Subject: folding camera quadcopter for next year's range

We supply own-label toys to large retail chains, and they reopen our prices every year. We need a foldable mini quadcopter with a live camera, for beginners flying indoors and in calm, dry weather up to 40 °C. It is a cheap product. Parts, assembly minutes and returns all count against us. Plan for 200,000 a year.

Folded, with its propellers on, it must fit a box insert of 120 x 120 x 60 mm. Ready to fly it may weigh 70 g at most. It carries no payload. It must fly for 0.11 h on a charge at an average of 12 W. With the cell down to 3.2 V, full thrust must still be 1.4 times the weight.

Children open and fold it by hand, without tools. An open arm must stay open in flight, yet give way in a knock. Someone will push an open arm further than it goes, so it must take 10 N at the rotor without lasting damage. Propellers get lost, so the user must be able to change them by hand.

The camera looks forward and down, with a level horizon, and sends its picture to a phone. We supply the handset and our existing charging lead. The lead takes one 3.7 V lithium cell with a two-pole BT2.0 plug, charged outside the aircraft.

A blocked propeller must shut the motors off, and the power button must work even if the software hangs. EN 71-1 and EN 62115 apply.

We understand that you have a toolroom, moulding, presses, machining, painting, printing and electronics assembly, with the usual suppliers of motors, cells, fasteners, springs, small metal parts and packaging.

**Design reasoning**

## What the brief fixes

Energy comes first: 12 W for 0.11 h is 1.32 Wh, or 357 mAh at 3.7 V. A 380 mAh pouch holds 1.41 Wh. It measures 39 x 19 x 7 mm and weighs 10 g.

I aim for 57 g in flight. The thinnest walls that our moulds fill bring the sum to about 62 g, so I size the rotors for 62 g. That is 0.152 N each in hover.

The hardest structural load is a hand, not flight. Full thrust is about 0.3 N per rotor, and the brief asks for 10 N.

## Folding large propellers into a small box

Large propellers save power, so I take 83 mm ones and fold the arms flat against the body on vertical hinges. The front arms swing back through 102° and the rear arms swing forward through 124°. Open, the rotors stand about 106 mm apart across and 101 mm along, which leaves at least 17 mm between neighbouring discs.

| Choice | Alternative | Why it loses |
|---|---|---|
| Rear arms fold forward | Fold aft | The pod would end 39.5 + 27.5 + 10.9 = 78 mm behind the datum. With the nose 49 mm ahead of it, that is 127 mm against 120 |
| 83 mm propellers | 60 mm | Hover power goes as 1/diameter: the motors' 10.4 W becomes 14.4 W against 12 |
| 3:1 gears | Direct drive with the same motor | Hover needs 1.2 mN m; the motor gives 0.8 continuously |
| 3:1 gears | 4:1, 9 to 36 teeth | At 6.75 mm between centres the motor can reaches 10.25 mm from the axis, outside the 10.2 mm pod |
| Sprung detent | Hinge clamped by its screw | The hold depends on screw torque into plastic, and a knock loads the arm |

Folded, the nearest pods lie with under 1 mm between them. A rear pod on its way out would come within 19.3 mm of a folded front pod's axis, and the two need 20.4 mm, so the front arms open first and fold last. The blades are parked lengthwise.

## Turning the rotors

Each rotor in hover moves air at √(0.152 / (2 × 1.2 × 0.00541)) = 3.4 m/s. That is 0.52 W ideal, or about 1.04 W at an assumed efficiency of one half. At 8,400 rpm the torque is 1.2 mN m. At 12,000 rpm thrust and torque both double, to 2.4 mN m.

A 7 x 16 coreless brushed motor gives 0.8 mN m at 1.4 A and 1.5 mN m at the 2.5 A limit. Through 3:1 and 90 % mesh efficiency that is 2.16 and 4.05 mN m at the rotor. Hover has ample margin. Full throttle slightly exceeds the continuous figure, so it is for bursts. Nothing in the model limits their length yet: the time for which the winding bears full throttle in 40 °C air has to be worked out and set in the controller.

The gears are module 0.3 with 9 and 27 teeth, 5.4 mm apart. The motor can then reaches 8.9 mm from the axis and fits inside the pod.

The 1.5 mm rotor shaft runs in two flanged brass bushes. A collar above the wheel takes a push on the propeller, and an E-clip below takes the lift and the pull when the propeller comes off. End play is 0.2 mm. The propeller presses onto the shaft by hand.

## A hinge that holds, then lets go

Each arm turns on a 3.5 mm post of the lower shell, in a 3.7 mm bore. The upper shell's boss bottoms on the post. The pivot screw therefore clamps shell to shell, and the 7.0 mm arm stays free in a 7.3 mm gap. These four screws also close the body.

A moulded finger clicks into one of two notches in the arm's root. I estimate that it holds the open arm with 40 mN m, still to be tested. A throttle step asks only about 5 mN m. A knock of 40 / 27.5 = 1.5 N at the pod folds the arm.

Past the open position, a dog under the root meets a block on the lug's floor. At 10 N the dog carries 10 × 27.5 / 4.4 = 62 N on 2.3 mm², about 27 MPa, where ABS yields at roughly 40 MPa. The hinge post, the cover's cement and the lug's floor carry this load too, and their stresses are still to be worked out.

The arm and its wire cover are cemented into a closed box, 11 mm wide at the hinge and 7 mm high, with 1.05 mm walls.

## Pieces, materials and tools

At this volume every formed plastic piece is moulded. Walls draft by about 1°, and tall faces where the mould's halves shut on each other lean 3°. The nose leans enough to form its windows without slides. One front arm and one rear arm each serve both sides; of the moulded pieces, only the wire covers and propellers are handed.

| Pieces | Material | Process |
|---|---|---|
| Shells, top panel, button, battery holder, hatch, camera bezel | ABS | Injection moulded |
| Arms, wire covers | ABS | Injection moulded |
| Bullet feet, gear guards, propellers | PP, which lets the feet and guards go down to 0.7 mm | Injection moulded |
| Eye lenses | Clear PS | Injection moulded |
| Propeller caps | ABS | Injection moulded, painted |
| Pinion; spur wheel | PA6; acetal | Injection moulded, gated round the bore |
| Rotor shaft | Stainless steel 420 | Headed, rolled, hardened, ground |
| Bush | Brass C260 | Cold headed |
| Grommets | Silicone | Moulded |
| Barometer foam, cell pad | Foam | Die cut |
| Two circuit boards | FR4 | Etched, reflowed |

I buy the motors, cell, camera, lamps, switch, connectors, clips, washers and 14 tapping screws.

## Power, picture and wires

The cell lies in a 39.8 x 19.8 x 8 mm bay, with 1 mm to swell, behind a sliding belly hatch. Its socket hangs on 35 mm leads, so the user parts the BT2.0 plugs outside the body. Full throttle draws 4 × 1.5 + 0.5 = 6.5 A, through 9 A plugs and an 8 A fuse.

The flight board sits on silicone grommets above the cell. The Wi-Fi board lies behind the camera, joined to it by a ribbon. The camera dips 30°, and two ears on its bezel rest on saddles in the nose to keep the horizon level.

Motor leads rise inside the foot, run along the arm, pass round the hinge's hub and leave through a slot in the root. The slot slides past them as the arm turns.

A held motor would draw 3.7 / 0.8 = 4.6 A. The controller limits it to 2.5 A rms and stops all four after 0.2 s at that limit. At a fifth of full throttle, though, a held motor takes only √0.2 × 4.6 = 2.1 A rms and never gets there. The trip current must therefore fall with the throttle, at values still to be worked out and tested so that they don't stop a healthy motor in flight. At each throttle they must lie between what a turning motor and a held one take, with the cell full or low and the winding cold or hot. The power button toggles a hardware latch, with no software in its path.

## Assembly and repair

1. Build each arm complete: bushes, shaft and wheel, clip, motor, leads, wire cover, foot and guard.
2. Fit lenses, camera, Wi-Fi board, battery holder and flight board into the lower shell.
3. Set the arms on their posts, folded, and plug them in.
4. Close the upper shell, drive the pivot screws, and fit the panel with its button.
5. Press on propellers and caps, then fit the cell and hatch.

Taking out the four pivot screws frees the upper shell; each arm then lifts off once its motor plug is parted. A worn motor means a new arm assembly, because its leads run under a cemented cover. That may add to returns, so the motor's life has to be tested and the buyer asked whether whole arms will do as spares.

## Check against the brief

- **Folded size, 120 x 120 x 60 mm:** met once the blades are turned lengthwise, at 105 x 102 x 52 mm over them.
- **Mass, 70 g:** met, about 62 g by sum, though over my own 57 g aim.
- **0.11 h at 12 W:** 1.41 / 12 = 0.117 h from a new cell. Hover draws up to 4 × 0.7 + 0.5 = 3.3 A, or about 12 W. To be tested.
- **Thrust 1.4 times weight at 3.2 V:** estimated at 1.6. To be tested.
- **Arm stays open, gives way in a knock:** to be tested.
- **10 N past the open stop:** 27 MPa on the dog. Not shown until the post, cement and floor are calculated; then to be tested for lasting set. A hard shove of 25 N gives 68 MPa and will damage it; to survive that, the dog and its block would need more area.
- **Folding and propeller change by hand:** neither needs a tool, but the order of the arms and the propeller's pull of about 30 N are to be tested with users.
- **Camera view:** met, 30° down on level saddles. The picture's link to the phone is to be tested.
- **Charging lead:** met, BT2.0 on one 3.7 V cell.
- **Handset:** not shown. The flight board has a radio, but the buyer has to tell us the handset's protocol before the two can be tried together.
- **Blocked propeller, software hang:** missed, because a propeller blocked at low throttle doesn't shut the motors off; the trip currents for it have to be worked out. The trip at higher throttle and the button's latch are provided for. Both to be tested.
- **Air at 40 °C:** not shown until the length of full-throttle bursts is worked out and set; then to be tested. 
- **EN 71-1 and EN 62115:** to be tested.
- **200,000 a year:** not shown. Moulded, headed and die-cut pieces suit it, but the moulds' cavities, the cycle times and the assembly hours need a sum.
- **Low cost:** not costed. Parts, assembly minutes and likely returns must be added up before release.

The model below still has the fixed 2.5 A trip and no limit on the length of bursts. I won't release the aircraft until both are changed.

design.py (build123d, millimetres) builds the pieces and their assembly, and ends with product, the parts list, where each made piece names the folder of its shop programs. Its other words: bodies: what moves as one, the first standing still; joins: how the copies of a body hold; joints: a tree, each at 0 in the pose drawn; flexible: thin and springy; stops: copies that meet at the end of a range; couples: gears, screws, belts and cables; followers: pushed along until they touch; cables: drawn only; order: each copy with the way it comes from, and how far; show: about six seconds of the product at work; limbs: a latch, tab or flap that bends as part of its piece; yearly: how many are made in a year; spec: the ratings, loads, sizes and flows of such a product; drives: what moves each axis; tools: tool points with their payload; balances: it walks, flies, swims or balances. Part 1 of 2:

FILE: design.py
"""Foldable mini FPV quadcopter, drawn folded. The nose points to -y, the feet stand on z = 0."""

from functools import cache
from math import acos, atan2, cos, degrees, hypot, pi, radians, sin, tan

from build123d import *


WALL, PLATE, SKIN = 0.95, 1.05, 0.7  # ABS shells; ABS arms and flat pieces; PP: the thinnest walls that fill
DRAFT = 1
PIN_DRAFT = 0.6
SHUT_OFF = 3  # degrees on edges along which the mould's halves shut on each other
COVE, RIB_COVE = 0.5, 0.3  # the shells' inside corners: between walls, and at the roots of ribs
PRESS, LIGHT_PRESS, HAND_PRESS = 0.04, 0.025, 0.015  # interference: usual; under a knurl in a thin hub; for fingers
SLIP = 0.15  # play of a pilot, on the diameter
GRIP = 2.8  # length of a seat that goes without draft
SEAM = 0.25

# ---- Body
BELLY = 17.5
FLOOR = BELLY + WALL
SPLIT, NOSE_SPLIT, SPLIT_STEP_Y = 32.2, 33.1, -38  # where the two shells meet
BELT = [(10, -48.8), (20.2, -39), (21.3, -11.5), (17.8, -3), (17.8, 20), (16.6, 36), (14.8, 48.5), (6.8, 51.6)]  # half plan at NOSE_SPLIT
TUCK = [5.4, 4.1, 0.5, 0.5, 0.5, 0.5, 0.5, 1.5, 1.5]  # how far each facet draws in down to the belly, nose to tail
ROOF_EDGE_X = 20
ROOF = [  # y, spine edge x and z, crown, foot of the bevel x and z, shoulder z at ROOF_EDGE_X
    (-51, 9.8, 33.2, 0.1, 11.9, 32.7, 30.8),
    (-38, 10.8, 37.9, 0.4, 13.0, 36.6, 34.9),
    (-25, 11.4, 41.5, 0.6, 13.6, 39.9, 38.1),
    (-12, 11.7, 44.0, 0.7, 13.7, 42.3, 40.3),
    (1, 11.8, 44.7, 0.8, 13.6, 43.1, 41.1),
    (14, 11.3, 44.7, 0.8, 12.9, 43.2, 41.3),
    (27, 10.2, 44.2, 0.7, 11.7, 42.9, 41.1),
    (40, 8.6, 43.3, 0.6, 10.2, 42.2, 40.6),
    (53, 6.5, 41.8, 0.5, 8.0, 41.0, 39.5),
]
PANEL = [(11.7, -10.3), (13.6, -8.8), (19, -1.2), (19, 33), (10.1, 40.2), (8.4, 41.1)]  # half plan of its seam
PANEL_SEAT = 40.2
PANEL_PEGS = [(15.4, 1), (14.7, 31)]
PEG_D, PEG_GRIP, PEG_PLAY, PEG_LEAD_IN = 1.5, 2.6, 0.5, 0.3
VENT_D, PANEL_VENT, SHELL_VENT = 0.9, (14.3, 27.5), (17.3, -21)
BUTTON_Y, BUTTON_D, BUTTON_TOP, BUTTON_SLIT = 10, 9.2, 45.9, 0.25
TONGUE_W, NECK_Y = 4, 16.2
TONGUE_Z, TONGUE_PEG_Y, PLUNGER_D = 42.8, 23.5, 2

# ---- Nose
CAMERA_AT, CAMERA_DIP = (0, -44.2, 20.8), 30
BEZEL_D, BEZEL_L, CAMERA_D, CAMERA_BARREL_D = 9.8, 6, 7.6, 6.2
EAR_X, EAR_T, EAR_FRONT, SENSOR_T = 6.2, 1.1, -0.75, 1.4  # the bezel's ears and the camera's square back
EYE_ALONG, EYE_Z = 7.7, 25.9  # along the cheek from the nose's corner
EYE_L, EYE_H, EYE_END_H, EYE_PROUD = 11.2, 7.2, 4.4, 0.6
LAMP_D, LAMP_SEAT = 3, 4.6
GLUE_GAP = 0.05

# ---- Hinges and arms; all tables are for the left side (+x)
HINGE_X = 30
HINGE_Y = {"front": -31.5, "rear": 39.5}
LIFT = {"front": 0, "rear": 3.4}  # the rear hinges stand higher
FOLDED = {"front": 67.6, "rear": -93.3}  # heading of the arm
SWING = {"front": -102, "rear": 124}  # to the open stop
LUG_EDGES = {"front": (-31, -34), "rear": (42, 17)}  # headings of the lug's front and rear edge
LUG_R, LUG_INSET, LUG_BOTTOM, LUG_TOP, LUG_ROUND = 7.3, 0.7, 21.8, 35.4, 1.8
FORK_BOTTOM, FORK_TOP, FORK_REACH = 24.4, SPLIT, 17
POST_D, POST_PLAY, HUB_D, POST_TOP = 3.5, 0.2, 5.6, 32.9
WEB_REACH, TAB_Y = {"front": 17, "rear": 20}, 11
RECESS_D, RECESS_DEPTH = 3.3, 1.5
FINGER_T, FINGER_GAP, FINGER_TOP, FINGER_FLARE, FINGER_TURN = 1.3, 0.3, 31, 0.35, 12  # detent finger
FINGER_FOOT_W, FINGER_TIP_W, FINGER_EDGE = 5.4, 2.6, 0.9
NOSE_EDGE, NOSE_W, NOSE_REACH = 0.6, 1.4, 0.9
NOSE_Z, NOSE_PRELOAD = 30, 0.15  # the nose is drawn this far into its notch
BUTTRESS_FROM, BUTTRESS_TO = 35, 97  # degrees round the hinge from the open arm
DOG_R, DOG_T, DOG_GAP = 5.1, 1.4, 0.3  # the open stop: a dog under the arm's root and a block on the lug's floor
DOG_FROM, DOG_SPAN = 192, 70  # degrees round the root from the arm
NOTCH_DEPTH, NOTCH_LAND, NOTCH_FLANK = 0.35, 0.3, 45
ARM_L = 27.5
ARM_BOTTOM, ARM_SEAM, ARM_TOP = 25, 28.5, 32
ARM_END_TOP = {"front": 32.8, "rear": 34.3}
ROOT_R, ARM_END_R, ARM_BEVEL = 5.5, 4.6, 0.6
ARM_KNEE_X, ARM_END_X = 8, 19.5
KEEL_X, KEEL_T, COVER_KEY_X, KEY_W = 11, 1.1, 13, 1.2
LEAD_D, SIGNAL_D, CELL_LEAD_D = 0.7, 0.55, 1.2  # AWG 28, 30 and 24
LEAD_SLOT, LEAD_SLOT_FROM, LEAD_SLOT_TO = 0.85, 66, 231  # the slot's degrees round the root; folded, it leaves both leads room beside the detent finger
LEAD_WRAP = 155  # degrees round the hub up to which the leads turn with the arm; beyond, the slot slides past them

# ---- Pods
POD_R = 10.2
RING_TOP = 34.5
DECK = RING_TOP - PLATE
SPIGOT_H, SPIGOT_SPAN, SPIGOT_END, SPIGOT_RAMP = 1.6, 36, 43, 0.7  # three arcs, each ending under a spoke of the guard
GUARD_KEY_R, GUARD_KEY_PLAY = 8.3, 0.1  # the guard's keys stand at those ends
BULLET = [(2.9, 0), (5.3, 3), (7, 6), (8.3, 9), (9.25, 12), (9.8, 15), (10.1, 18.5)]  # radius, z
FLUTES, FLUTE_W, FLUTE_R, FLUTE_TOP = 8, 1.9, 9.75, 27
OUTLET_TURN, OUTLET_Z, OUTLET_W, OUTLET_H = 196, 8.4, 2.2, 3.3  # the motor's cooling air leaves here
SOLE_VENT_D, DECK_VENT_D, DECK_VENT_R, DECK_VENT_TURNS = 3.2, 3.6, 5.4, (138, 283)
DECK_HOLE_R, FOOT_SCREW_TURN = 6.5, 247.5
CATCH_W, CATCH_T, CATCH_BARB, CATCH_LEDGE = 1.4, 1, 0.55, DECK - 0.1  # the guard's catches, at their ledges
PAD_PROUD, PAD_W = 0.7, 11  # on the ring's outer end
GUARD_RIM, GUARD_EDGE, GUARD_TOP = 38.8, 39.9, 40.9
GUARD_ROOF, GUARD_HOLE_D, WINDOW_ROUND = 0.9, 5.2, 3.2
SPOKES, SPOKE_TURN, SPOKE_W, SPOKE_SLOT_W, SPOKE_SLOT_R = 3, 60, 5.6, 3, 4.3  # each spoke forks round a slot

# ---- Rotor drive
MOTOR_D, MOTOR_L, MOTOR_SHAFT_D, MOTOR_SHAFT_L = 7, 16, 0.8, 4.5
MOTOR_TURN = 22.5  # between two flutes
CRADLE_BOTTOM, TUBE_BOTTOM = 25.5, 24.5
TUBE_MIDDLE = (TUBE_BOTTOM + RING_TOP) / 2
MODULE, PINION_TEETH, WHEEL_TEETH, SHIFT, BACKLASH = 0.3, 9, 27, 0.3, 0.06
CENTRES = MODULE * (PINION_TEETH + WHEEL_TEETH) / 2
PINION_Z, PINION_H, WHEEL_W, WHEEL_HUB_D, WHEEL_HUB_H = 34.8, 3, 2, 3.2, 3
SHAFT_D, SHAFT_Z, SHAFT_PLAY, COLLAR_D, COLLAR_H = 1.5, 22.5, 0.05, 2.4, 0.6
SEAT_D, SEAT_L = 1.55, 2.8  # the knurled seat under the collar; the wheel slips over the journal to it
END_PLAY = 0.2  # between the wheel, pressed up to the shaft's collar, and the clip
BUSH_D, BUSH_L, BUSH_FLANGE_D, BUSH_FLANGE_H = 2.4, 2, 3.2, 0.4
CLIP_D, CLIP_T, GROOVE_D, GROOVE_W = 3, 0.3, 1.2, 0.35  # DIN 6799 1.2
WASHER_BORE, WASHER_T = 1.6, 0.25
WHEEL_Z = RING_TOP + BUSH_FLANGE_H + END_PLAY / 2
COLLAR_Z = WHEEL_Z + WHEEL_HUB_H
WASHER_Z = TUBE_BOTTOM - BUSH_FLANGE_H - END_PLAY / 2 - WASHER_T
CLIP_Z = WASHER_Z - CLIP_T

# ---- Propellers
HEIGHT = 52
PROP_R, PROP_Z, PROP_HUB_D, PROP_HUB_H = 41.5, 41.4, 4.5, 6.5
LEADING = [(1, 1.3, 5.0), (3.5, 2.6, 5.3), (12.5, 5.3, 5.5), (27, 4.1, 5.15), (PROP_R, 2.7, 4.55)]  # radius, ahead, height on the hub
TRAILING = [(1, -1.3, 1.1), (3.5, -2.9, 0.7), (10.5, -7.4, 0.2), (18, -5.3, 0.8), (28, -4.0, 2.05), (PROP_R, -2.8, 3.55)]
BLADE_T, BLADE_ROOT_T, BLADE_EDGE_T, CAMBER, BLADE_STATIONS, TIP_ROUND = 0.85, 1.05, 0.25, 0.06, 18, 0.8
AEROFOIL = [(0, 0), (0.05, 0.5), (0.13, 0.8), (0.4, 0.95), (0.7, 1), (0.9, 0.85), (0.97, 0.5), (1, 0)]  # share of the chord from the trailing edge, and of the thickness over the edge's
PROP_BORE_L, PROP_PEG_D, PROP_PEG_H = 4.5, 1.8, 1.8
PEG_RIBS, PEG_RIB_R, PEG_RIB_H = 6, 0.15, 0.06  # the cap crushes them, and they take up the scatter of both mouldings
PIP_D, PIP_H, PIP_PITCH, PIP_R = 1, 0.25, 2, 8  # one pip marks hand A and two hand B, under the blades and the wire covers
SHAFT_L = PROP_Z + PROP_BORE_L - SHAFT_Z  # the propeller stops on the shaft's end
GATE_ROOM = 0.6  # over the peg, for the stub of the propeller's gate
CAP_D, CAP_BEAD_H, CAP_BORE_L = 4.7, 0.4, PROP_PEG_H + GATE_ROOM
CAP_Z = PROP_Z + PROP_HUB_H

# ---- Cell, holder and boards
CELL_L, CELL_W, CELL_H, CELL_Y = 39, 19, 7, 16.5  # a 701937 pouch with its protection board
BAY_L, BAY_W, BAY_H = 39.8, 19.8, 8  # the height leaves the pouch 1 mm to swell
CELL_PAD_L, CELL_PAD_W, CELL_PAD_H = 12, 3, 1.5  # drawn free: it presses the cell onto the hatch
HATCH_FRONT, HATCH_REAR, HATCH_GAP, HATCH_LAP = -12, 38, 0.15, 1.2
HATCH_W = BAY_W + 2 * (PLATE + HATCH_GAP)
HOOK_Y, HOOK_L, HOOK_T, HOOK_PLAY, HATCH_SLIDE = (-6, 7, 20, 33), 3, 1, 0.1, 3.3
HOOK_TOP = FLOOR + HOOK_PLAY + HOOK_T
CLICK_Y, CLICK_W, CLICK_H, CLICK_LAND, CLICK_PRELOAD = 44, 9, 0.6, 0.3, 0.25  # the hatch's detent, flanks of 45 degrees
HOLDER_TOP = BELLY + BAY_H + WALL
HOLDER_SCREW, HOLDER_LEG_Y = (13.4, CELL_Y), (2, 27)
BOARD_T = 0.8
FLIGHT_W, FLIGHT_L, FLIGHT_Y, FLIGHT_Z = 27, 44, 10.5, 31.5
MOUNT_X, MOUNT_Y = 9, (4, 29)
GROMMET_D, GROMMET_WAIST_D, GROMMET_LIP, MOUNT_D, MOUNT_PIN_H = 4.8, 3.7, 0.7, 4.2, 2
MOUNT_Z = FLIGHT_Z + (BOARD_T - MOUNT_PIN_H) / 2  # the pin in the grommet stops the screw at 14 % squeeze
BOARD_SCREW_L, BOARD_SCREW_RIM_D, BOARD_SCREW_RIM_T = 4, 4.8, 0.3  # its washer head laps the board's hole
WIFI_W, WIFI_L, WIFI_Y, WIFI_Z, WIFI_SCREW = 28, 20, -24, 23.2, (11.6, -16.4)
SWITCH_H, SWITCH_TRAVEL, PLUNGER_GAP = 5, 0.25, 0.3
BAROMETER_AT, FOAM_W, FOAM_H = (0, 28.8), 6, 3
SMALL_SCREW_D, SMALL_SCREW_L, SMALL_PILOT, SMALL_CLEAR, BOSS_D = 1.2, 4, 0.95, 1.4, 2.8
PIVOT_SCREW_D, PIVOT_SCREW_L, PIVOT_PILOT, PIVOT_CLEAR = 1.4, 6, 1.1, 1.6
TIP_ROOM = 0.6  # under every screw
FLIGHT_TOP = FLIGHT_Z + BOARD_T
PLUG_PITCH, SOCKET_W, SOCKET_H, PLUG_TOP = 1.25, 3.2, 4.2, 5.7  # Molex PicoBlade
MOTOR_PITCH, MOTOR_SOCKET_W, MOTOR_SOCKET_L, MOTOR_SOCKET_H, MOTOR_LEAD_Z = 1.2, 4.2, 4.5, 1.55, 0.95  # Molex Pico-EZmate, 3 A
CELL_PITCH, CELL_SOCKET_W, CELL_SOCKET_H, CELL_PLUG_TOP = 2, 4.5, 7, 13
RIBBON_W, RIBBON_T, RIBBON_SOCKET_W, RIBBON_SOCKET_L, RIBBON_SOCKET_H, RIBBON_SLOT_Z = 12.5, 0.3, 16.1, 5.6, 2, 0.9  # Hirose FH12, 24 poles
MOTOR_SOCKET_X, MOTOR_SOCKET_Y, MOTOR_SOCKET_TURN = 10.5, {"front": -8.5, "rear": 22.8}, {"front": 0, "rear": 90}
LAMP_SOCKET, WIFI_SOCKET, CELL_HOLES, CELL_HOLE_PITCH, CELL_LINK_Y = (-4, -4.6), (-4.4, -9), (6.5, -8.5), 2.6, -8.5
AERIAL_PAD, WIFI_AERIAL_PAD, WIFI_LINK_PADS, RIBBON_MOUTH_Y = (-12, 10), (11.5, -29.4), (-12.3, -22.6), -21.9
LINK_PITCH = 2.6

ENDS, SIDES = ("front", "rear"), (1, -1)
ON_BASE = (Align.CENTER, Align.CENTER, Align.MIN)
UNDER_TOP = (Align.CENTER, Align.CENTER, Align.MAX)


# ---------------------------------------------------------------- plain shapes
def polar(r, angle, about=(0, 0)):
    return about[0] + r * cos(radians(angle)), about[1] + r * sin(radians(angle))


def lean(height, draft=DRAFT):
    return abs(height) * tan(radians(draft))


def both_sides(half):
    return [*half, *((-x, y) for x, y in reversed(half))]


def rectangle(x0, x1, y0, y1):
    return [(x0, y0), (x1, y0), (x1, y1), (x0, y1)]


def inset(points, by):
    """An anticlockwise polygon with its edges moved inward; edge k ends at point k."""
    by = by if isinstance(by, list) else [by] * len(points)
    lines = []
    for k, (x, y) in enumerate(points):
        dx, dy = x - points[k - 1][0], y - points[k - 1][1]
        a, b = -dy / hypot(dx, dy), dx / hypot(dx, dy)
        lines.append((a, b, a * x + b * y + by[k]))
    return [((c * e - b * f) / (a * e - b * d), (a * f - c * d) / (a * e - b * d)) for (a, b, c), (d, e, f) in zip(lines, lines[1:] + lines[:1])]


def between(lower, z0, upper, z1):
    """The flat-sided solid between two polygons with parallel edges."""
    a, b = ([(x, y, z) for x, y in points] for points, z in ((lower, z0), (upper, z1)))
    facets = [a, b, *([a[k - 1], a[k], b[k], b[k - 1]] for k in range(len(a)))]
    return Solid(Shell([Face(Wire.make_polygon(corners)) for corners in facets]))


def slab(points, z0, z1, draft=0):
    """A polygon at z0 drawn to z1, narrowing by the draft."""
    return between(points, z0, inset(points, lean(z1 - z0, abs(draft)) * (1 if draft > 0 else -1)), z1)


def pin(at, z0, z1, d, draft=PIN_DRAFT):
    """A round pin of diameter d at z0, drawn to z1."""
    base = Plane((*at, z0), x_dir=(1, 0, 0), z_dir=(0, 0, z1 - z0))
    if not draft:
        return Solid.make_cylinder(d / 2, abs(z1 - z0), base)
    return Solid.make_cone(d / 2, d / 2 - (z1 - z0) * (1 if z1 > z0 else -1) * tan(radians(draft)), abs(z1 - z0), base)


def turned(profile, angle=360):
    return Solid.revolve(Face(Wire.make_polygon([(r, 0, z) for r, z in profile])), angle, Axis.Z)


def across(profile, x0, x1):
    """A (y, z) polygon drawn along x."""
    return Solid.extrude(Face(Wire.make_polygon([(x0, y, z) for y, z in profile])), (x1 - x0, 0, 0))


def pair(*shapes):
    return [copy for shape in shapes for copy in (shape, shape.mirror(Plane.YZ))]


# ---------------------------------------------------------------- the body's skin
def below_split(reach=90):
    """All that lies under the seam between the shells."""
    half = BELT[2][0]
    nose = across([(-reach, SPLIT), (SPLIT_STEP_Y + 0.5, SPLIT), (SPLIT_STEP_Y, NOSE_SPLIT), (-reach, NOSE_SPLIT)], -half, half)
    return slab(rectangle(-reach, reach, -reach, reach), 0, SPLIT) + nose


def tub(wall=0):
    """The faceted lower body, or the room behind a wall."""
    depth, tucks, top = NOSE_SPLIT - BELLY, TUCK + TUCK[-2:0:-1], NOSE_SPLIT + 1 + wall
    at = lambda z: inset(both_sides(BELT), [(t * (NOSE_SPLIT - z) + wall * hypot(t, depth)) / depth for t in tucks])
    return between(at(BELLY + wall), BELLY + wall, at(top), top)


def tub_room():
    """The room in the lower shell, rounded along its floor and between its facets."""
    room = tub(WALL)
    return room.fillet(COVE, room.edges() - room.edges().group_by(Axis.Z)[-1])


@cache
def canopy(wall=0):
    """The upper body with its spine, bevels and shoulders, or the room behind a wall."""
    sections, reach, drop = [], ROOF_EDGE_X + 4, 1.08 * wall
    for y, spine_x, spine_z, crown, foot_x, foot_z, edge_z in ROOF:
        outer_z = foot_z + (edge_z - foot_z) * (reach - foot_x) / (ROOF_EDGE_X - foot_x)
        half = [(spine_x - 0.4 * wall, spine_z - drop), (foot_x - 0.3 * wall, foot_z - 0.95 * drop), (reach, outer_z - drop), (reach, BELLY)]
        corners = [Vector(x, y, z) for x, z in both_sides(half)]
        arc = Edge.make_three_point_arc(corners[-1], (0, y, spine_z + crown - drop), corners[0])
        sections.append(Wire([arc, *(Edge.make_line(a, b) for a, b in zip(corners, corners[1:]))]))
    bottom = SPLIT - 1 - wall
    sides = slab(inset(both_sides(BELT), wall - lean(NOSE_SPLIT - bottom)), bottom, HEIGHT, DRAFT)
    return (sides & Solid.make_loft(sections)).solid()


def canopy_room():
    """The room in the upper shell, rounded under its roof and at the tail's corners."""
    room = canopy(WALL)
    sides = room.faces().filter_by(lambda f: f.geom_type == GeomType.PLANE and abs(f.normal_at().Z) < 0.1)
    eaves = [edge for side in sides for edge in side.edges() if edge.geom_type != GeomType.LINE]
    tail = room.edges().filter_by(GeomType.LINE).filter_by(lambda e: abs(e.center().Y - BELT[6][1]) < WALL)
    return room.fillet(COVE, [*eaves, *tail])


def hinge_at(end):
    return HINGE_X, HINGE_Y[end]


def lug(end, z0, z1, wall=0):
    """One half of a hinge lug, from the seam at z0 to its rounded face at z1; with a wall, the room inside."""
    upper, (fore, aft), centre = z1 > z0, LUG_EDGES[end], (HINGE_X - LUG_INSET, HINGE_Y[end])
    start, r = z0 - 0.5 - wall, LUG_R - wall + lean(0.5 + wall)
    a, b = polar(r, fore - 90, centre), polar(r, aft + 90, centre)
    inner = [(13, p[1] + (13 - p[0]) * tan(radians(heading))) for p, heading in ((b, aft), (a, fore))]
    corners = [Vector(*p, start) for p in (b, *inner, a)]
    arc = Edge.make_three_point_arc(corners[-1], (*polar(r, 0, centre), start), corners[0])
    plan = Face(Wire([arc, *(Edge.make_line(p, q) for p, q in zip(corners, corners[1:]))]))
    block = Solid.extrude_taper(plan if plan.normal_at().Z > 0 else -plan, (0, 0, abs(z1 - z0) + 0.5), DRAFT)
    block = block.fillet((LUG_ROUND if upper else 1.3) - wall, [e for e in block.edges().group_by(Axis.Z)[-1] if e.center().X > 14])
    return block if upper else block.mirror(Plane.XY.offset(z0))


def with_lugs(body, face):
    """The body with its four lugs, each blended in at its root. A rear lug spans three facets, whose blends meet in mitres."""

    def blend(base, lugs):
        joined = (base + lugs).solid()
        ends = lambda edge: [(v.Z - SPLIT) / (face - SPLIT) for v in edge.vertices()]
        return joined.fillet(COVE, [edge for edge in new_edges(base, *lugs, combined=joined) if max(ends(edge)) > 0])

    front, rear = (lug(end, SPLIT, face + LIFT[end]) for end in ENDS)
    box = rear.bounding_box()
    root = slab(rectangle(box.min.X, box.max.X + 1, box.min.Y, box.max.Y), box.min.Z - 1, box.max.Z + 1)
    for facet in body.faces().filter_by(lambda f: f.normal_at().X > 0.9 and f.center().Y > 0):
        root &= blend(Plane(facet) * slab(rectangle(-60, 60, -60, 60), -8, 0), [rear])
    return blend(body, pair(front)) + pair(root.solid())


def fork(end, z0, z1):
    """The gap that the arm sweeps through its lug. One flank stops it folded; the other backs the dog when it is open."""
    centre, (first, last) = hinge_at(end), sorted((FOLDED[end], FOLDED[end] + SWING[end]))
    taper = degrees(atan2(ROOT_R - ARM_END_R, ARM_END_X))
    a, b = polar(ROOT_R, first - 90, centre), polar(ROOT_R, last + 90, centre)
    far = [polar(FORK_REACH + 2, first + (last - first) * k / 2, centre) for k in range(3)]
    plan = [a, polar(FORK_REACH, first + taper, a), *far, polar(FORK_REACH, last - taper, b), b, centre]
    side = ARM_SEAM - ARM_BOTTOM - ARM_BEVEL  # the arm meets a flank at this end of its side, next to the lug's floor or roof
    return slab(inset(plan, lean(side) + lean(abs(ARM_SEAM + LIFT[end] - z0) - side, SHUT_OFF) - 0.02), z0, z1, -SHUT_OFF)


def sector(at, first, last, z0, z1, draft=0):
    """A wedge about a point, wider than a lug, between two headings."""
    first, last = sorted((first, last))
    return slab([at, *(polar(2 * LUG_R, first + (last - first) * k / 2, at) for k in range(3))], z0, z1, draft)


def web(end):
    """Ties the hinge post to the lug's floor, the body's wall and the belly."""
    rib = Location(hinge_at(end), 180 + sum(LUG_EDGES[end]) / 2) * slab(rectangle(HUB_D / 2 - 0.6, WEB_REACH[end], -WALL / 2, WALL / 2), FORK_BOTTOM + LIFT[end] - 0.1, BELLY, -PIN_DRAFT)
    return rib & (tub(WALL / 2) + lug(end, SPLIT, LUG_BOTTOM + LIFT[end], WALL / 2))


def hinge_post(end):
    at, shoulder = hinge_at(end), ARM_BOTTOM + LIFT[end] - 0.1
    post = pin(at, shoulder, POST_TOP + LIFT[end], POST_D, DRAFT)
    return post.chamfer(0.2, None, post.edges().group_by(Axis.Z)[-1]) + pin(at, LUG_BOTTOM + LIFT[end] + WALL / 2, shoulder, HUB_D - 0.2)


def buttress(end):
    """Fills the lug behind the open stop, up to the arm's root."""
    centre, foot, way = hinge_at(end), LUG_BOTTOM + LIFT[end] + WALL / 2, (1 if SWING[end] > 0 else -1)
    wedge = sector(centre, *(FOLDED[end] + SWING[end] + way * turn for turn in (BUTTRESS_FROM, BUTTRESS_TO)), foot, SPLIT, DRAFT)
    return (wedge & lug(end, SPLIT, LUG_BOTTOM + LIFT[end], WALL / 3)) - pin(centre, foot - 1, SPLIT, 2 * (ROOT_R + FINGER_GAP) - 0.1, -DRAFT)


def stop_arc(first, last, z0, z1):
    """A curved rib round the hinge's axis, from its root at z0."""
    ring = pin((0, 0), z0, z1, 2 * DOG_R) - pin((0, 0), z0, z1, 2 * (DOG_R - DOG_T), -PIN_DRAFT)
    return ring & sector((0, 0), first, last, z0, z1, PIN_DRAFT)


def stop_block(end):
    """The open arm's dog meets it end on, beside the web."""
    way = 1 if SWING[end] > 0 else -1
    block = stop_arc(-way * DOG_FROM, way * (DOG_SPAN - DOG_FROM), LUG_BOTTOM + WALL / 2, ARM_BOTTOM - DOG_GAP)
    return Location((*hinge_at(end), LIFT[end]), FOLDED[end] + SWING[end]) * block


def detent_place(end):
    """On the hinge's axis, with x toward the detent finger: opposite the middle of the arm's swing."""
    return Location((*hinge_at(end), LIFT[end]), FOLDED[end] + SWING[end] / 2 + 180)


def vee(reach, land=NOTCH_LAND, floor=ROOT_R - NOTCH_DEPTH):
    """Plan of a detent notch on +x, from its floor out to a radius."""
    mouth = land / 2 + (reach - floor) / tan(radians(NOTCH_FLANK))
    return [(floor, land / 2), (floor, -land / 2), (reach, -mouth), (reach, mouth)]


def finger_face(end):
    """On the finger's face behind its nose. The leaf is turned away from the lug's wall."""
    return Location((ROOT_R + FINGER_GAP, 0), FINGER_TURN if SWING[end] > 0 else -FINGER_TURN)


def finger_span(end, edge, width):
    """Across the finger, from its edge beside the nose."""
    way = 1 if SWING[end] > 0 else -1
    return sorted((-way * edge, way * (width - edge)))


def detent_finger(end):
    """A leaf that tapers both ways from a flared foot. It rides the root with about 3 N at under 1 % strain, and holds the arm open with about 40 mN m; a throttle step asks 5."""
    floor, top, clear = LUG_BOTTOM + WALL, FINGER_TOP, 0.05
    taper = lean(top - floor, PIN_DRAFT)
    foot = rectangle(-taper, FINGER_T - taper, *finger_span(end, FINGER_EDGE + taper, FINGER_FOOT_W))
    leaf = between(foot, floor - WALL / 2, rectangle(0, PLATE, *finger_span(end, FINGER_EDGE, FINGER_TIP_W)), top)
    flare = between(inset(foot, -FINGER_FLARE - 0.1), floor - 0.1, inset(foot, 0.1), floor + FINGER_FLARE + 0.1)
    point_x = ROOT_R - NOTCH_DEPTH + clear - NOSE_PRELOAD
    nose = slab(vee(ROOT_R + 1, NOTCH_LAND + 2 * clear / tan(radians(NOTCH_FLANK)), point_x), NOSE_Z, top) & finger_face(end) * slab(rectangle(-NOSE_REACH, 0.1, *finger_span(end, NOSE_EDGE, NOSE_W)), NOSE_Z, top)
    lead_in = turned([(0, top - 0.3), (point_x - 0.05, top - 0.3), (point_x + 0.3, top), (0, top)])
    return finger_face(end) * leaf + (finger_face(end) * flare - detent_window(end, NOSE_Z)) + (nose - lead_in)


def detent_window(end, top):
    """The hole in the lug's floor through which the mould reaches the finger's nose."""
    at = lambda z: inset(rectangle(-NOSE_REACH, 0.04, *finger_span(end, NOSE_EDGE, NOSE_W)), [-lean(NOSE_Z - z, draft) for draft in (SHUT_OFF, SHUT_OFF, DRAFT, SHUT_OFF)])
    return finger_face(end) * between(at(LUG_BOTTOM - 1), LUG_BOTTOM - 1, at(top), top)


def camera_plane():
    return Plane(CAMERA_AT, x_dir=(1, 0, 0), z_dir=(0, -cos(radians(CAMERA_DIP)), -sin(radians(CAMERA_DIP))))


def eye_plane(side):
    """On the cheek's outer face at the eye's middle, z outward."""
    corner, along = Vector(*BELT[0], NOSE_SPLIT), (Vector(*BELT[1]) - Vector(*BELT[0])).normalized()
    down = Vector(-along.Y * TUCK[1], along.X * TUCK[1], BELLY - NOSE_SPLIT)
    middle = corner + along * EYE_ALONG + down * ((NOSE_SPLIT - EYE_Z) / (NOSE_SPLIT - BELLY))
    flip = lambda v: Vector(side * v.X, v.Y, v.Z)
    return Plane(flip(middle), x_dir=flip(along) * side, z_dir=flip(down.cross(along)))


def eye_outline(z, grow=0, grow_ends=None):
    x, mid, end = EYE_L / 2 + (grow if grow_ends is None else grow_ends), EYE_H / 2 + grow, EYE_END_H / 2 + grow
    edges = []
    for s in SIDES:
        edges += [Edge.make_three_point_arc((s * x, s * end, z), (0, s * mid, z), (-s * x, s * end, z)), Edge.make_line((-s * x, s * end, z), (-s * x, -s * end, z))]
    face = Face(Wire(edges))
    return face.fillet_2d(0.9, face.vertices()).outer_wire()


def eye_window(side, reach=1):
    return eye_plane(side) * Solid.make_loft([eye_outline(-WALL - 0.05, GLUE_GAP), eye_outline(reach, GLUE_GAP + lean(reach + WALL + 0.05))], ruled=True)


def camera_window(reach=2):
    return camera_plane() * pin((0, 0), -4.5, reach, BEZEL_D + GLUE_GAP, -PIN_DRAFT)


def panel_room(gap):
    return slab(inset(both_sides(PANEL), -gap), PANEL_SEAT, HEIGHT)


def camera_saddle():
    """An ear of the bezel lies on it, which keeps the camera level."""
    rear, front = (camera_plane().from_local_coords((0, -EAR_T / 2 - GLUE_GAP / 2, z)) for z in (0.5 - BEZEL_L, 0))
    side = across([(front.Y, BELLY), (rear.Y + lean(rear.Z - BELLY), BELLY), (rear.Y, rear.Z), (front.Y, front.Z)], 0, 2 * EAR_X)
    return side & slab(rectangle(EAR_X - 1.05, EAR_X + 0.05, BELT[0][1], WIFI_Y), FLOOR - WALL / 2, SPLIT, PIN_DRAFT) & tub(WALL / 2)


# ---------------------------------------------------------------- body mouldings
def make_lower_shell():
    hinges = [(end, hinge_at(end), LIFT[end]) for end in ENDS]
    bosses = [(HOLDER_SCREW, HOLDER_TOP - WALL), (WIFI_SCREW, WIFI_Z)]
    with BuildPart() as shell:
        add(with_lugs(tub(), LUG_BOTTOM))
        add(below_split(), mode=Mode.INTERSECT)
        add([tub_room(), *pair(*(lug(end, SPLIT, LUG_BOTTOM + lift, WALL) for end, _, lift in hinges))], mode=Mode.SUBTRACT)
        add(pair(*(buttress(end) for end in ENDS)))
        fillet(shell.edges(Select.NEW).filter_by(lambda e: all(abs(v.X) < HINGE_X - ROOT_R / 2 for v in e.vertices())), RIB_COVE)
        add(pair(*(fork(end, FORK_BOTTOM + lift, NOSE_SPLIT + 1) for end, _, lift in hinges)), mode=Mode.SUBTRACT)
        add([camera_window(), *(eye_window(side) for side in SIDES)], mode=Mode.SUBTRACT)
        # hatchway with a gap for each hook and a slot for the detent, cooling slots and the windows under the fingers
        with BuildSketch(Plane.XY.offset(BELLY)):
            Polygon(*rectangle(-HATCH_W / 2, HATCH_W / 2, HATCH_FRONT, HATCH_REAR), align=None)
            with Locations(*((0, y + HATCH_SLIDE) for y in HOOK_Y)):
                Rectangle(HATCH_W + 2 * (HATCH_LAP + HATCH_GAP), HOOK_L + 2 * HATCH_GAP)
            with Locations((0, CLICK_Y + CLICK_LAND / 2 + CLICK_H - CLICK_PRELOAD)):
                Rectangle(CLICK_W - 1, 1.8, align=(Align.CENTER, Align.MAX))
            with Locations((0, WIFI_Y - 1)), GridLocations(3.4, 0, 6, 1):
                SlotOverall(19, 2.2, rotation=90)
        extrude(amount=WALL, mode=Mode.SUBTRACT)
        add(pair(*(detent_place(end) * detent_window(end, LUG_BOTTOM + WALL + 0.1) for end in ENDS)), mode=Mode.SUBTRACT)
        # hinge posts on their thrust collars, their webs, the stop blocks and the detent fingers
        for feature in (hinge_post, web):
            add(pair(*(feature(end) for end in ENDS)))
            fillet(shell.edges(Select.NEW), RIB_COVE)
        add(pair(*(stop_block(end) for end in ENDS)))
        add(pair(*(detent_place(end) * detent_finger(end) for end in ENDS)))
        # two ribs rise into the upper shell and keep the seam flush
        wall = BELT[3][0] - WALL
        add(pair(slab(rectangle(wall - 1.4, wall + 1, TAB_Y - 0.5, TAB_Y + 0.5), SPLIT, BELLY, -PIN_DRAFT) & tub(WALL / 2)))
        fillet(shell.edges(Select.NEW), RIB_COVE)
        add(pair(slab(rectangle(wall - 1.4, wall - 0.1, TAB_Y - 0.5, TAB_Y + 0.5), SPLIT, SPLIT + 1.5, 3)))
        # saddles for the camera; bosses for the holder and the Wi-Fi board
        rest = pin((WIFI_SCREW[0], WIFI_Y - WIFI_L / 2 + 2), WIFI_Z, FLOOR - WALL / 2, PEG_D, -PIN_DRAFT)
        add(pair(camera_saddle(), rest, *(pin(at, top, FLOOR - WALL / 2, BOSS_D, -DRAFT) for at, top in bosses)))
        pilots = [pin(at, top, top - SMALL_SCREW_L + BOARD_T - TIP_ROOM, SMALL_PILOT) for at, top in bosses]
        pilots += [pin(at, POST_TOP + lift, LUG_TOP + lift - RECESS_DEPTH - PIVOT_SCREW_L - TIP_ROOM, PIVOT_PILOT) for _, at, lift in hinges]
        hollows = [pin(at, LUG_BOTTOM + lift, ARM_BOTTOM + lift - 1.1, HUB_D - 2.2) for _, at, lift in hinges]
        add(pair(*pilots, *hollows), mode=Mode.SUBTRACT)
    return shell.part


def make_upper_shell():
    hinges = [(end, hinge_at(end), LUG_TOP + LIFT[end]) for end in ENDS]
    with BuildPart() as shell:
        add(with_lugs(canopy(), LUG_TOP))
        add(below_split(), mode=Mode.SUBTRACT)
        add(canopy_room(), mode=Mode.SUBTRACT)
        add(pair(*(lug(end, SPLIT, top, WALL) for end, _, top in hinges)), mode=Mode.SUBTRACT)
        add([panel_room(SEAM / 2), *pair(fork("rear", FORK_TOP + LIFT["rear"], SPLIT - 1))], mode=Mode.SUBTRACT)
        # each screw's boss fits over its post and bottoms on it: both lugs carry the arm, and it stays free
        add(pair(*(pin(at, FORK_TOP + LIFT[end], top - WALL / 2, RECESS_D + 2 * WALL, -DRAFT) for end, at, top in hinges)))
        add(pair(*(pin(at, top - RECESS_DEPTH, top + 1, RECESS_D, -DRAFT) + pin(at, SPLIT, top, PIVOT_CLEAR, 0) for _, at, top in hinges)), mode=Mode.SUBTRACT)
        add(pair(*(pin(at, FORK_TOP + LIFT[end], POST_TOP + LIFT[end], POST_D - 2 * lean(FORK_TOP - ARM_BOTTOM) + SLIP, DRAFT) for end, at, _ in hinges)), mode=Mode.SUBTRACT)
        # sockets for the panel's pegs: a close hole locates it, a slot clocks it, and gap-filling acrylic glue fills the two roomy ones
        add(pair(*(pin(at, PANEL_SEAT, PANEL_SEAT - PEG_GRIP, PEG_D + PEG_PLAY + 2 * WALL) for at in PANEL_PEGS)))
        with BuildSketch(Plane.XY.offset(PANEL_SEAT)):
            (front_x, front_y), (rear_x, rear_y) = PANEL_PEGS
            with Locations((front_x, front_y)):
                Circle((PEG_D + GLUE_GAP) / 2)
            with Locations((-front_x, front_y)):
                SlotOverall(PEG_D + PEG_PLAY, PEG_D + GLUE_GAP)
            with Locations((rear_x, rear_y), (-rear_x, rear_y)):
                Circle((PEG_D + PEG_PLAY) / 2)
        extrude(amount=-PEG_GRIP, mode=Mode.SUBTRACT)
        add(pair(pin(SHELL_VENT, LUG_TOP, HEIGHT, VENT_D, 0)), mode=Mode.SUBTRACT)
    return shell.part


def make_top_panel():
    with BuildPart() as panel:
        add(canopy())
        add(canopy(WALL), mode=Mode.SUBTRACT)
        add(panel_room(-SEAM / 2), mode=Mode.INTERSECT)
        add(pair(*((pin(at, PANEL_SEAT - PEG_GRIP, HEIGHT, PEG_D, 0) & canopy(WALL / 2)).solid() for at in PANEL_PEGS)))
        chamfer(panel.edges().group_by(Axis.Z)[0], PEG_LEAD_IN)
        add(pair(pin(PANEL_VENT, PANEL_SEAT, HEIGHT, VENT_D, 0)), mode=Mode.SUBTRACT)
        # keyhole for the power button
        with BuildSketch(Plane.XY.offset(PANEL_SEAT)):
            with Locations((0, BUTTON_Y)):
                Circle(BUTTON_D / 2 + BUTTON_SLIT)
                Rectangle(TONGUE_W + 2 * BUTTON_SLIT, NECK_Y - BUTTON_Y + SEAM / 2, align=(Align.CENTER, Align.MIN))
        extrude(amount=HEIGHT - PANEL_SEAT, mode=Mode.SUBTRACT)
        # shouldered peg for the button's tongue
        add((pin((0, TONGUE_PEG_Y), TONGUE_Z + PLATE, HEIGHT, PEG_D + 1, 0) & canopy(WALL / 2)).solid())
        add(pin((0, TONGUE_PEG_Y), TONGUE_Z + PLATE, TONGUE_Z - 0.5, PEG_D, 0))
    return panel.part


def make_power_button():
    neck_top, start = BUTTON_TOP - 0.5, BUTTON_Y + BUTTON_D / 2 - 1.2
    with BuildPart() as button:
        add(pin((0, BUTTON_Y), BUTTON_TOP - 1.1, BUTTON_TOP, BUTTON_D, 3))
        # its spring tongue dives under the panel to a peg
        add(across([(start, neck_top), (start, neck_top - PLATE), (NECK_Y - PLATE, neck_top - PLATE), (NECK_Y - PLATE, TONGUE_Z), (TONGUE_PEG_Y + 2, TONGUE_Z),
                    (TONGUE_PEG_Y + 2, TONGUE_Z + PLATE), (NECK_Y, TONGUE_Z + PLATE), (NECK_Y, neck_top)], -TONGUE_W / 2, TONGUE_W / 2))
        add(pin((0, TONGUE_PEG_Y), TONGUE_Z, TONGUE_Z + PLATE, PEG_D + GLUE_GAP, 0), mode=Mode.SUBTRACT)
        add(pin((0, BUTTON_Y), BUTTON_TOP - PLATE, FLIGHT_TOP + SWITCH_H + PLUNGER_GAP, PLUNGER_D))
        # sunk power sign
        with BuildSketch(Plane.XY.offset(BUTTON_TOP)):
            with Locations((0, BUTTON_Y)):
                Circle(2.7)
                Circle(2.2, mode=Mode.SUBTRACT)
            with Locations((0, BUTTON_Y - 2.2)):
                Rectangle(2.2, 2, mode=Mode.SUBTRACT)
                Rectangle(0.5, 3)
        extrude(amount=-0.2, mode=Mode.SUBTRACT)
    return button.part


def make_battery_holder():
    half, front, rear, roof, reach = BAY_W / 2, CELL_Y - BAY_L / 2, CELL_Y + BAY_L / 2, HOLDER_TOP - WALL, HATCH_W / 2 + HATCH_LAP
    with BuildPart() as holder:
        with BuildSketch(Plane.XY.offset(roof)):
            with Locations((0, CELL_Y)):
                RectangleRounded(2 * MOUNT_X + MOUNT_D + 0.4, BAY_L + 2, 0.5)
                SlotCenterToCenter(2 * HOLDER_SCREW[0], 4)
            with Locations(*((0, y) for y in HOLDER_LEG_Y)):
                Rectangle(2 * reach, 2)
            with Locations((0, CELL_Y)):
                with GridLocations(0, BAY_L / 2, 1, 2):
                    RectangleRounded(2 * MOUNT_X - MOUNT_D - 0.4, BAY_L / 2 - 3, 2, mode=Mode.SUBTRACT)
                with GridLocations(2 * HOLDER_SCREW[0], 0, 2, 1):
                    Circle(SMALL_CLEAR / 2, mode=Mode.SUBTRACT)
        extrude(amount=WALL)
        # legs guide the cell and stand on the hatchway's rim, clear of the hatch's rails; end tabs locate the cell
        for y in HOLDER_LEG_Y:
            add(pair(slab(rectangle(half, reach, y - 0.52, y + 0.52), roof, HOOK_TOP + 0.3, PIN_DRAFT), slab(rectangle(HATCH_W / 2, reach - 0.1, y - 0.46, y + 0.46), HOOK_TOP + 0.3, FLOOR)))
        for y in (front - 1, rear):
            add(pair(slab(rectangle(5, 8, y, y + 1), roof, roof - 5, PIN_DRAFT)))
        for x, y, _ in board_mounts():
            add(pin((x, y), MOUNT_Z, HOLDER_TOP - WALL / 2, MOUNT_D, -PIN_DRAFT))
            post = pin((x, y), MOUNT_Z, MOUNT_Z + MOUNT_PIN_H, BOSS_D, 0)
            add(post.chamfer(0.2, None, post.edges().group_by(Axis.Z)[-1]))
            add(pin((x, y), roof, MOUNT_Z - WALL, MOUNT_D - 2 * WALL + 0.1), mode=Mode.SUBTRACT)
            add(pin((x, y), MOUNT_Z + MOUNT_PIN_H, MOUNT_Z - WALL, PIVOT_PILOT, 0), mode=Mode.SUBTRACT)
    return holder.part


def board_mounts():
    """Places of the flight board's grommets; one diagonal has screws, the other pins."""
    return [(side * MOUNT_X, y, side == (1 if y == MOUNT_Y[0] else -1)) for y in MOUNT_Y for side in SIDES]


def make_battery_hatch():
    """It lies on the belly and slides forward to shut. Eight hooks over the hatchway's rim carry the cell, and a detent holds it shut with about 7 N."""
    inner, outer, edge, under = BAY_W / 2, HATCH_W / 2 - HATCH_GAP, HATCH_W / 2 + HATCH_LAP, FLOOR + HOOK_PLAY
    with BuildPart() as hatch:
        with BuildSketch(Plane.XY.offset(BELLY - PLATE)):
            with Locations((0, (HATCH_FRONT + HATCH_REAR) / 2)):
                RectangleRounded(2 * edge, HATCH_REAR - HATCH_FRONT + 2 * HATCH_LAP, 1.5)
            with Locations((0, CLICK_Y + 1.5)):
                RectangleRounded(CLICK_W, 2 * (CLICK_Y - HATCH_REAR), 1, align=(Align.CENTER, Align.MAX))  # the detent's spring
            with Locations((0, HATCH_FRONT + 23)), GridLocations(0, 3.6, 1, 12):
                SlotOverall(16, 2.2, mode=Mode.SUBTRACT)
            with Locations(*((side * (outer + 1), y) for y in HOOK_Y for side in SIDES)):
                Rectangle(2, HOOK_L + 0.4, mode=Mode.SUBTRACT)  # the mould reaches the hooks here
        extrude(amount=PLATE)
        # two rails stiffen the plate, guide it, and stop it against the hatchway's front end
        add(pair(slab(rectangle(inner, outer, HATCH_FRONT, HOOK_Y[-1] + HOOK_L / 2), BELLY, HOOK_TOP)))
        for y in HOOK_Y:
            nose, tail = y - HOOK_L / 2, y + HOOK_L / 2
            add(pair(across([(nose, under + 0.3), (nose + 0.6, under), (tail, under), (tail, HOOK_TOP), (nose, HOOK_TOP)], outer, edge)))
        foot = CLICK_LAND / 2 + CLICK_H
        add(across([(CLICK_Y - foot, BELLY), (CLICK_Y + foot, BELLY), (CLICK_Y + CLICK_LAND / 2, BELLY + CLICK_H), (CLICK_Y - CLICK_LAND / 2, BELLY + CLICK_H)], 1 - CLICK_W / 2, CLICK_W / 2 - 1))
    return hatch.part


def make_eye_lens():
    with BuildPart() as lens:
        add(Solid.make_loft([eye_outline(-WALL), eye_outline(0.1, -0.02), eye_outline(EYE_PROUD, -0.9)], ruled=True))
        add(Solid.make_loft([eye_outline(-WALL, 0.7, 0), eye_outline(-2 * WALL, 0.68, -0.02)], ruled=True))  # flange
        add(Solid.make_loft([eye_outline(-2 * WALL, -0.9), eye_outline(EYE_PROUD - WALL, -1.1)], ruled=True), mode=Mode.SUBTRACT)
        # socket for the lamp
        add(pin((0, 0), EYE_PROUD - WALL / 2, -LAMP_SEAT, LAMP_D + 1.9))
        add(pin((0, 0), EYE_PROUD - WALL, -LAMP_SEAT, LAMP_D + GLUE_GAP, 0), mode=Mode.SUBTRACT)
    return lens.part


def make_camera_bezel():
    r, bore = BEZEL_D / 2, (CAMERA_D + GLUE_GAP) / 2
    with BuildPart() as bezel:
        add(turned([(CAMERA_BARREL_D / 2 + 0.1, -1), (CAMERA_BARREL_D / 2 + 0.1, -0.3), (CAMERA_BARREL_D / 2 + 0.4, 0), (r - 0.4, 0), (r - lean(BEZEL_L, PIN_DRAFT), -0.35), (r, -BEZEL_L), (bore + 0.1, -BEZEL_L), (bore, -1 - GRIP), (bore, -1)]))
        # two ears stop on the nose's wall and lie on its saddles; two cheeks take the camera's square back
        add(pair(slab(rectangle(r - 0.5, EAR_X, -EAR_T / 2, EAR_T / 2), -BEZEL_L, EAR_FRONT, PIN_DRAFT)))
        add(pair(slab(rectangle(bore, bore + 1, -2, 2), -BEZEL_L, -BEZEL_L - SENSOR_T, 2)))
    return bezel.part


# ---------------------------------------------------------------- arms and pods; the arm lies along x from its hinge
def arm_half_width(x):
    return ROOT_R + (ARM_END_R - ROOT_R) * x / ARM_END_X


def beam(end, way, wall=0):
    """The upper (way 1) or lower (way -1) half of an arm with its round root; with a wall, the channel inside."""
    seam, face = ARM_SEAM + LIFT[end], (ARM_TOP if way > 0 else ARM_BOTTOM) + LIFT[end]
    stations = [(0, face, ARM_BEVEL), (ARM_KNEE_X, face, 0.9), (ARM_END_X + wall, ARM_END_TOP[end], 1.4)] if way > 0 else [(0, face, ARM_BEVEL), (ARM_END_X + wall, face, ARM_BEVEL)]

    def half(x, z, bevel):
        r, z, bevel, start = arm_half_width(x) - wall, z - way * wall, max(bevel - 0.55 * wall, 0.1), seam - way * wall
        side = lambda level: r - way * (level - seam) * tan(radians(DRAFT))
        return [(side(start), start), (side(z - way * bevel), z - way * bevel), (side(z) - bevel, z)]

    bar = Solid.make_loft([Wire.make_polygon([(s[0], y, z) for y, z in both_sides(half(*s))]) for s in stations], ruled=True)
    edge = half(*stations[0])
    root = turned([(0, edge[0][1]), *edge, (0, edge[-1][1])], 180).rotate(Axis.Z, 90)
    return bar + root


def notch_turns(end):
    return [Rot(0, 0, 180 + s * SWING[end] / 2) for s in SIDES]


def root_notches(end):
    return [turn * slab(vee(ROOT_R + 0.6), ARM_SEAM + LIFT[end], FINGER_TOP + LIFT[end] + 0.3) for turn in notch_turns(end)]


def spoke_turns():
    return [Rot(0, 0, SPOKE_TURN + 360 * k / SPOKES) for k in range(SPOKES)]


def catch_places():
    """Under one prong of each of the guard's spokes: x outward, y = 0 on the window's edge."""
    return [turn * Pos(DECK_HOLE_R, SPOKE_W / 2) for turn in spoke_turns()]

def ring_gap(end):
    """Where the arm's channel opens into the pod."""
    return slab(rectangle(ARM_L - POD_R - 1, ARM_L - POD_R + 3, -ARM_END_R - 0.1, ARM_END_R + 0.1), ARM_SEAM + LIFT[end], ARM_SEAM - 1, -SHUT_OFF)


def make_arm(end):
    pod, lift = (ARM_L, 0), LIFT[end]
    motor = polar(CENTRES, MOTOR_TURN, pod)
    inner = POD_R - PLATE
    with BuildPart() as arm:
        add(pin(pod, ARM_SEAM, RING_TOP, 2 * POD_R, DRAFT))
        add(pin(pod, ARM_SEAM, DECK, 2 * (POD_R + PAD_PROUD), DRAFT) & slab(rectangle(ARM_L, ARM_L + 2 * POD_R, -PAD_W / 2, PAD_W / 2), ARM_SEAM, DECK, DRAFT))
        if lift:
            add(ring_gap(end), mode=Mode.SUBTRACT)
        add(beam(end, 1))
        add(pin(pod, ARM_SEAM, DECK, 2 * inner, DRAFT), mode=Mode.SUBTRACT)
        add(beam(end, 1, PLATE), mode=Mode.SUBTRACT)
        add([turn * pin((ROOT_R - PLATE, 0), ARM_SEAM + lift, ARM_TOP + lift - PLATE / 2, 1.3, -PIN_DRAFT) for turn in notch_turns(end)])  # behind the notches
        add(root_notches(end), mode=Mode.SUBTRACT)
        # hub round the hinge post
        add(pin((0, 0), ARM_BOTTOM + lift, ARM_TOP + lift - PLATE / 2, HUB_D, -PIN_DRAFT))
        add(pin((0, 0), ARM_BOTTOM + lift, ARM_TOP + lift, POST_D + POST_PLAY, DRAFT), mode=Mode.SUBTRACT)
        # a keel carries the load from the closed box of arm and cover on to the pod's deck and tube
        add(slab(rectangle(KEEL_X, ARM_L - BUSH_D / 2 - 0.5, -KEEL_T / 2, KEEL_T / 2), max(ARM_SEAM + 0.1, ARM_BOTTOM + lift + PLATE + GLUE_GAP), RING_TOP - 0.1, -PIN_DRAFT)
            & (beam(end, 1, PLATE / 2) + pin(pod, ARM_SEAM, RING_TOP, 2 * POD_R - PLATE, 0) + slab(rectangle(0, ARM_L, -1, 1), ARM_SEAM, ARM_SEAM + lift + 1)))
        # spigot for the guard; a ramp at the end of each arc leads the guard's key in
        spigot, top = POD_R - SKIN - lean(RING_TOP - ARM_SEAM) - SLIP / 2, RING_TOP + SPIGOT_H
        with Locations(pod), PolarLocations(0, SPOKES, SPIGOT_END):
            add(turned([(spigot - PLATE - 0.05, RING_TOP), (spigot, RING_TOP), (spigot, top - 0.3), (spigot - 0.2, top), (spigot - PLATE, top)], SPIGOT_SPAN).rotate(Axis.Z, -SPIGOT_SPAN))
            add(across([(-SPIGOT_RAMP, top), (0, top - SPIGOT_RAMP), (0, top)], spigot - 2 * PLATE, POD_R), mode=Mode.SUBTRACT)
        # motor cradle, open to the outside where it hangs into the bullet, and the shaft's tube
        sleeve = pin(motor, CRADLE_BOTTOM, DECK, MOTOR_D + 2 * PLATE, -PIN_DRAFT)
        add(sleeve & pin(pod, ARM_SEAM, DECK, 2 * POD_R - PLATE, 0))
        add(sleeve & Location(pod, MOTOR_TURN) * slab(rectangle(0, CENTRES + 1.5, -5, 5), CRADLE_BOTTOM, ARM_SEAM))
        add(pin(pod, TUBE_BOTTOM, DECK, BUSH_D + 2 * PLATE, -PIN_DRAFT))
        # the can is pressed into a short ring, and guided by three straight ribs below it
        bore = (MOTOR_D - PRESS) / 2
        with BuildPart(mode=Mode.SUBTRACT):
            with Locations(Location(motor, MOTOR_TURN)):
                add(turned([(0, TUBE_BOTTOM), (bore + 0.1, TUBE_BOTTOM), (bore, DECK - GRIP), (bore, DECK), (0, DECK)]))
                with PolarLocations(0, 3):
                    add(across([(-0.35, CRADLE_BOTTOM + 0.5), (0, CRADLE_BOTTOM), (0.35, CRADLE_BOTTOM + 0.5), (0.35, DECK - GRIP), (-0.35, DECK - GRIP)], bore, bore + 1), mode=Mode.SUBTRACT)
        add(pin(motor, DECK, RING_TOP, 4, 0), mode=Mode.SUBTRACT)
        # seats for the bushes; the room between them is packed with grease
        for mouth, way in ((TUBE_BOTTOM, 1), (RING_TOP, -1)):
            shoulder = mouth + way * (BUSH_L + 0.2)
            add(pin(pod, mouth, shoulder, BUSH_D - LIGHT_PRESS, 0) + pin(pod, shoulder, TUBE_MIDDLE, BUSH_D - 0.3, DRAFT), mode=Mode.SUBTRACT)
        # holes for the bullet's screw, the guard's catches and the cooling air; two ribs centre the bullet
        with BuildSketch(Plane((*pod, DECK))):
            with Locations(polar(DECK_HOLE_R, FOOT_SCREW_TURN)):
                Circle(SMALL_CLEAR / 2)
            with Locations(*(polar(DECK_VENT_R, turn) for turn in DECK_VENT_TURNS)):
                Circle(DECK_VENT_D / 2)
            with Locations(*(place * Pos(0, 0.1) for place in catch_places())):
                Rectangle(CATCH_W + 0.6, CATCH_T + CATCH_BARB + 0.2, align=(Align.CENTER, Align.MAX))
        extrude(amount=PLATE, mode=Mode.SUBTRACT)
        for turn in (MOTOR_TURN - 90, MOTOR_TURN + 90):
            with Locations(Location(pod, turn)):
                add(slab(rectangle(inner - 1.1, inner + 0.3, -0.55, 0.55), DECK, ARM_SEAM, PIN_DRAFT))
                add(slab(rectangle(inner - 1.05, POD_R - SKIN - 0.1, -0.5, 0.5), ARM_SEAM, ARM_SEAM - 2, 2))
    return arm.part


def make_front_arm():
    return make_arm("front")


def make_rear_arm():
    return make_arm("rear")


def lead_slot():
    """The leads leave the root through it at any angle of the arm."""
    return sector((0, 0), LEAD_SLOT_FROM, LEAD_SLOT_TO, ARM_SEAM - LEAD_SLOT, ARM_SEAM + 1)


@cache
def wire_cover():
    """The arm's lower half. Cemented along the seam and round the hub, it closes the arm to a box."""
    key = arm_half_width(COVER_KEY_X + KEY_W) - PLATE
    with BuildPart() as cover:
        add(beam("front", -1))
        add(beam("front", -1, PLATE), mode=Mode.SUBTRACT)
        add([pin((ARM_L, 0), ARM_BOTTOM - 1, ARM_SEAM + 1, 2 * POD_R + 0.2, 0), lead_slot()], mode=Mode.SUBTRACT)
        # it is located on the arm's hub, and by two keys that rise into the channel
        add(pin((0, 0), ARM_BOTTOM, ARM_SEAM, HUB_D + 2 * GLUE_GAP, -PIN_DRAFT), mode=Mode.SUBTRACT)
        keys = [slab(rectangle(COVER_KEY_X, COVER_KEY_X + KEY_W, key - KEY_W, key + 0.3), ARM_SEAM, ARM_BOTTOM + PLATE / 2),
                slab(rectangle(COVER_KEY_X, COVER_KEY_X + KEY_W, key - KEY_W, key - GLUE_GAP), ARM_SEAM, ARM_SEAM + 1, 3)]
        add([*keys, *(part.mirror(Plane.XZ) for part in keys)])
        add(stop_arc(DOG_FROM, DOG_FROM + DOG_SPAN, ARM_BOTTOM + PLATE / 2, LUG_BOTTOM + WALL + DOG_GAP))  # the dog
    return cover.part


def cover_pips(count):
    return [pin((COVER_KEY_X + k * PIP_PITCH, 0), ARM_BOTTOM, ARM_BOTTOM - PIP_H, PIP_D, 10) for k in range(count)]


def make_wire_cover_a():
    """For the two arms with clockwise rotors."""
    with BuildPart() as cover:
        add([wire_cover(), *cover_pips(1)])
    return cover.part


def make_wire_cover_b():
    with BuildPart() as cover:
        add([wire_cover(), *cover_pips(2)])
        mirror(about=Plane.XZ, mode=Mode.REPLACE)
    return cover.part


def bullet_body(wall=0):
    """The bullet's outside, or the room behind a wall."""
    rows = [*BULLET, (POD_R, ARM_SEAM)]
    slopes = [(rows[min(k + 1, len(rows) - 1)][0] - rows[max(k - 1, 0)][0]) / (rows[min(k + 1, len(rows) - 1)][1] - rows[max(k - 1, 0)][1]) for k in range(len(BULLET))]
    points = [Vector(r - wall * hypot(1, s), 0, z) for (r, z), s in zip(BULLET, slopes)]
    sole = wall * WALL / SKIN
    points[0] += Vector(sole * slopes[0], 0, sole)
    top = Vector(POD_R - wall, 0, ARM_SEAM)
    flank = Edge.make_spline(points, [Vector(slopes[0], 0, 1), top - points[-1]])
    corners = [points[-1], top, Vector(0, 0, ARM_SEAM), Vector(0, 0, sole), points[0]]
    return Solid.revolve(Face(Wire([flank, *(Edge.make_line(a, b) for a, b in zip(corners, corners[1:]))])), 360, Axis.Z).rotate(Axis.Z, -MOTOR_TURN)


def flutes(wall=0):
    """The flutes' rods, or with a wall the beads behind them."""
    return [pin(polar(FLUTE_R + FLUTE_W / 2, 360 * k / FLUTES), FLUTE_TOP + wall, BULLET[3][1], FLUTE_W + 2 * wall, -PIN_DRAFT) for k in range(FLUTES)]


def make_bullet():
    screw = polar(DECK_HOLE_R, FOOT_SCREW_TURN)
    with BuildPart() as bullet:
        add(bullet_body())
        with BuildPart(mode=Mode.SUBTRACT):
            add(bullet_body(SKIN))
            add(flutes(SKIN + 0.05), mode=Mode.SUBTRACT)
            # the screw's post, and a rest that keeps the motor up in its seat
            add(pin(screw, DECK, 0, BOSS_D, -PIN_DRAFT), mode=Mode.SUBTRACT)
            add(Rot(0, 0, MOTOR_TURN) * slab(rectangle(CENTRES + 2, POD_R + 1, -SKIN / 2, SKIN / 2), DECK - MOTOR_L - 0.2, 0, -PIN_DRAFT), mode=Mode.SUBTRACT)
        add(pin(screw, DECK, ARM_SEAM, BOSS_D, -PIN_DRAFT))
        add(pin(screw, DECK, RING_TOP - SMALL_SCREW_L - TIP_ROOM, SMALL_PILOT), mode=Mode.SUBTRACT)
        add(flutes(), mode=Mode.SUBTRACT)
        with BuildSketch(Plane.YZ.rotated((0, 0, OUTLET_TURN))):
            with Locations((0, OUTLET_Z)):
                SlotOverall(OUTLET_H, OUTLET_W, rotation=90)
        extrude(amount=POD_R, mode=Mode.SUBTRACT)
        add(pin((0, 0), 0, 2, SOLE_VENT_D, DRAFT), mode=Mode.SUBTRACT)
    return bullet.part


def guard_body(wall=0):
    r = POD_R - lean(RING_TOP - ARM_SEAM) - wall
    seat, roof = RING_TOP + SPIGOT_H, wall * GUARD_ROOF / SKIN
    with BuildPart() as body:
        with BuildSketch(Plane.XZ):
            with BuildLine():
                edge = (r - lean(GUARD_EDGE - seat), GUARD_EDGE - roof)
                Polyline((0, GUARD_TOP - roof), (0, RING_TOP), (r, RING_TOP), *([(r, seat)] if wall else []), edge)
                TangentArc((0, GUARD_TOP - roof), edge, tangent=(1, 0))
            make_face()
            if not wall:
                fillet(vertices().sort_by_distance((*edge, 0))[0], 0.7)
        revolve(axis=Axis.Z)
    return body.part
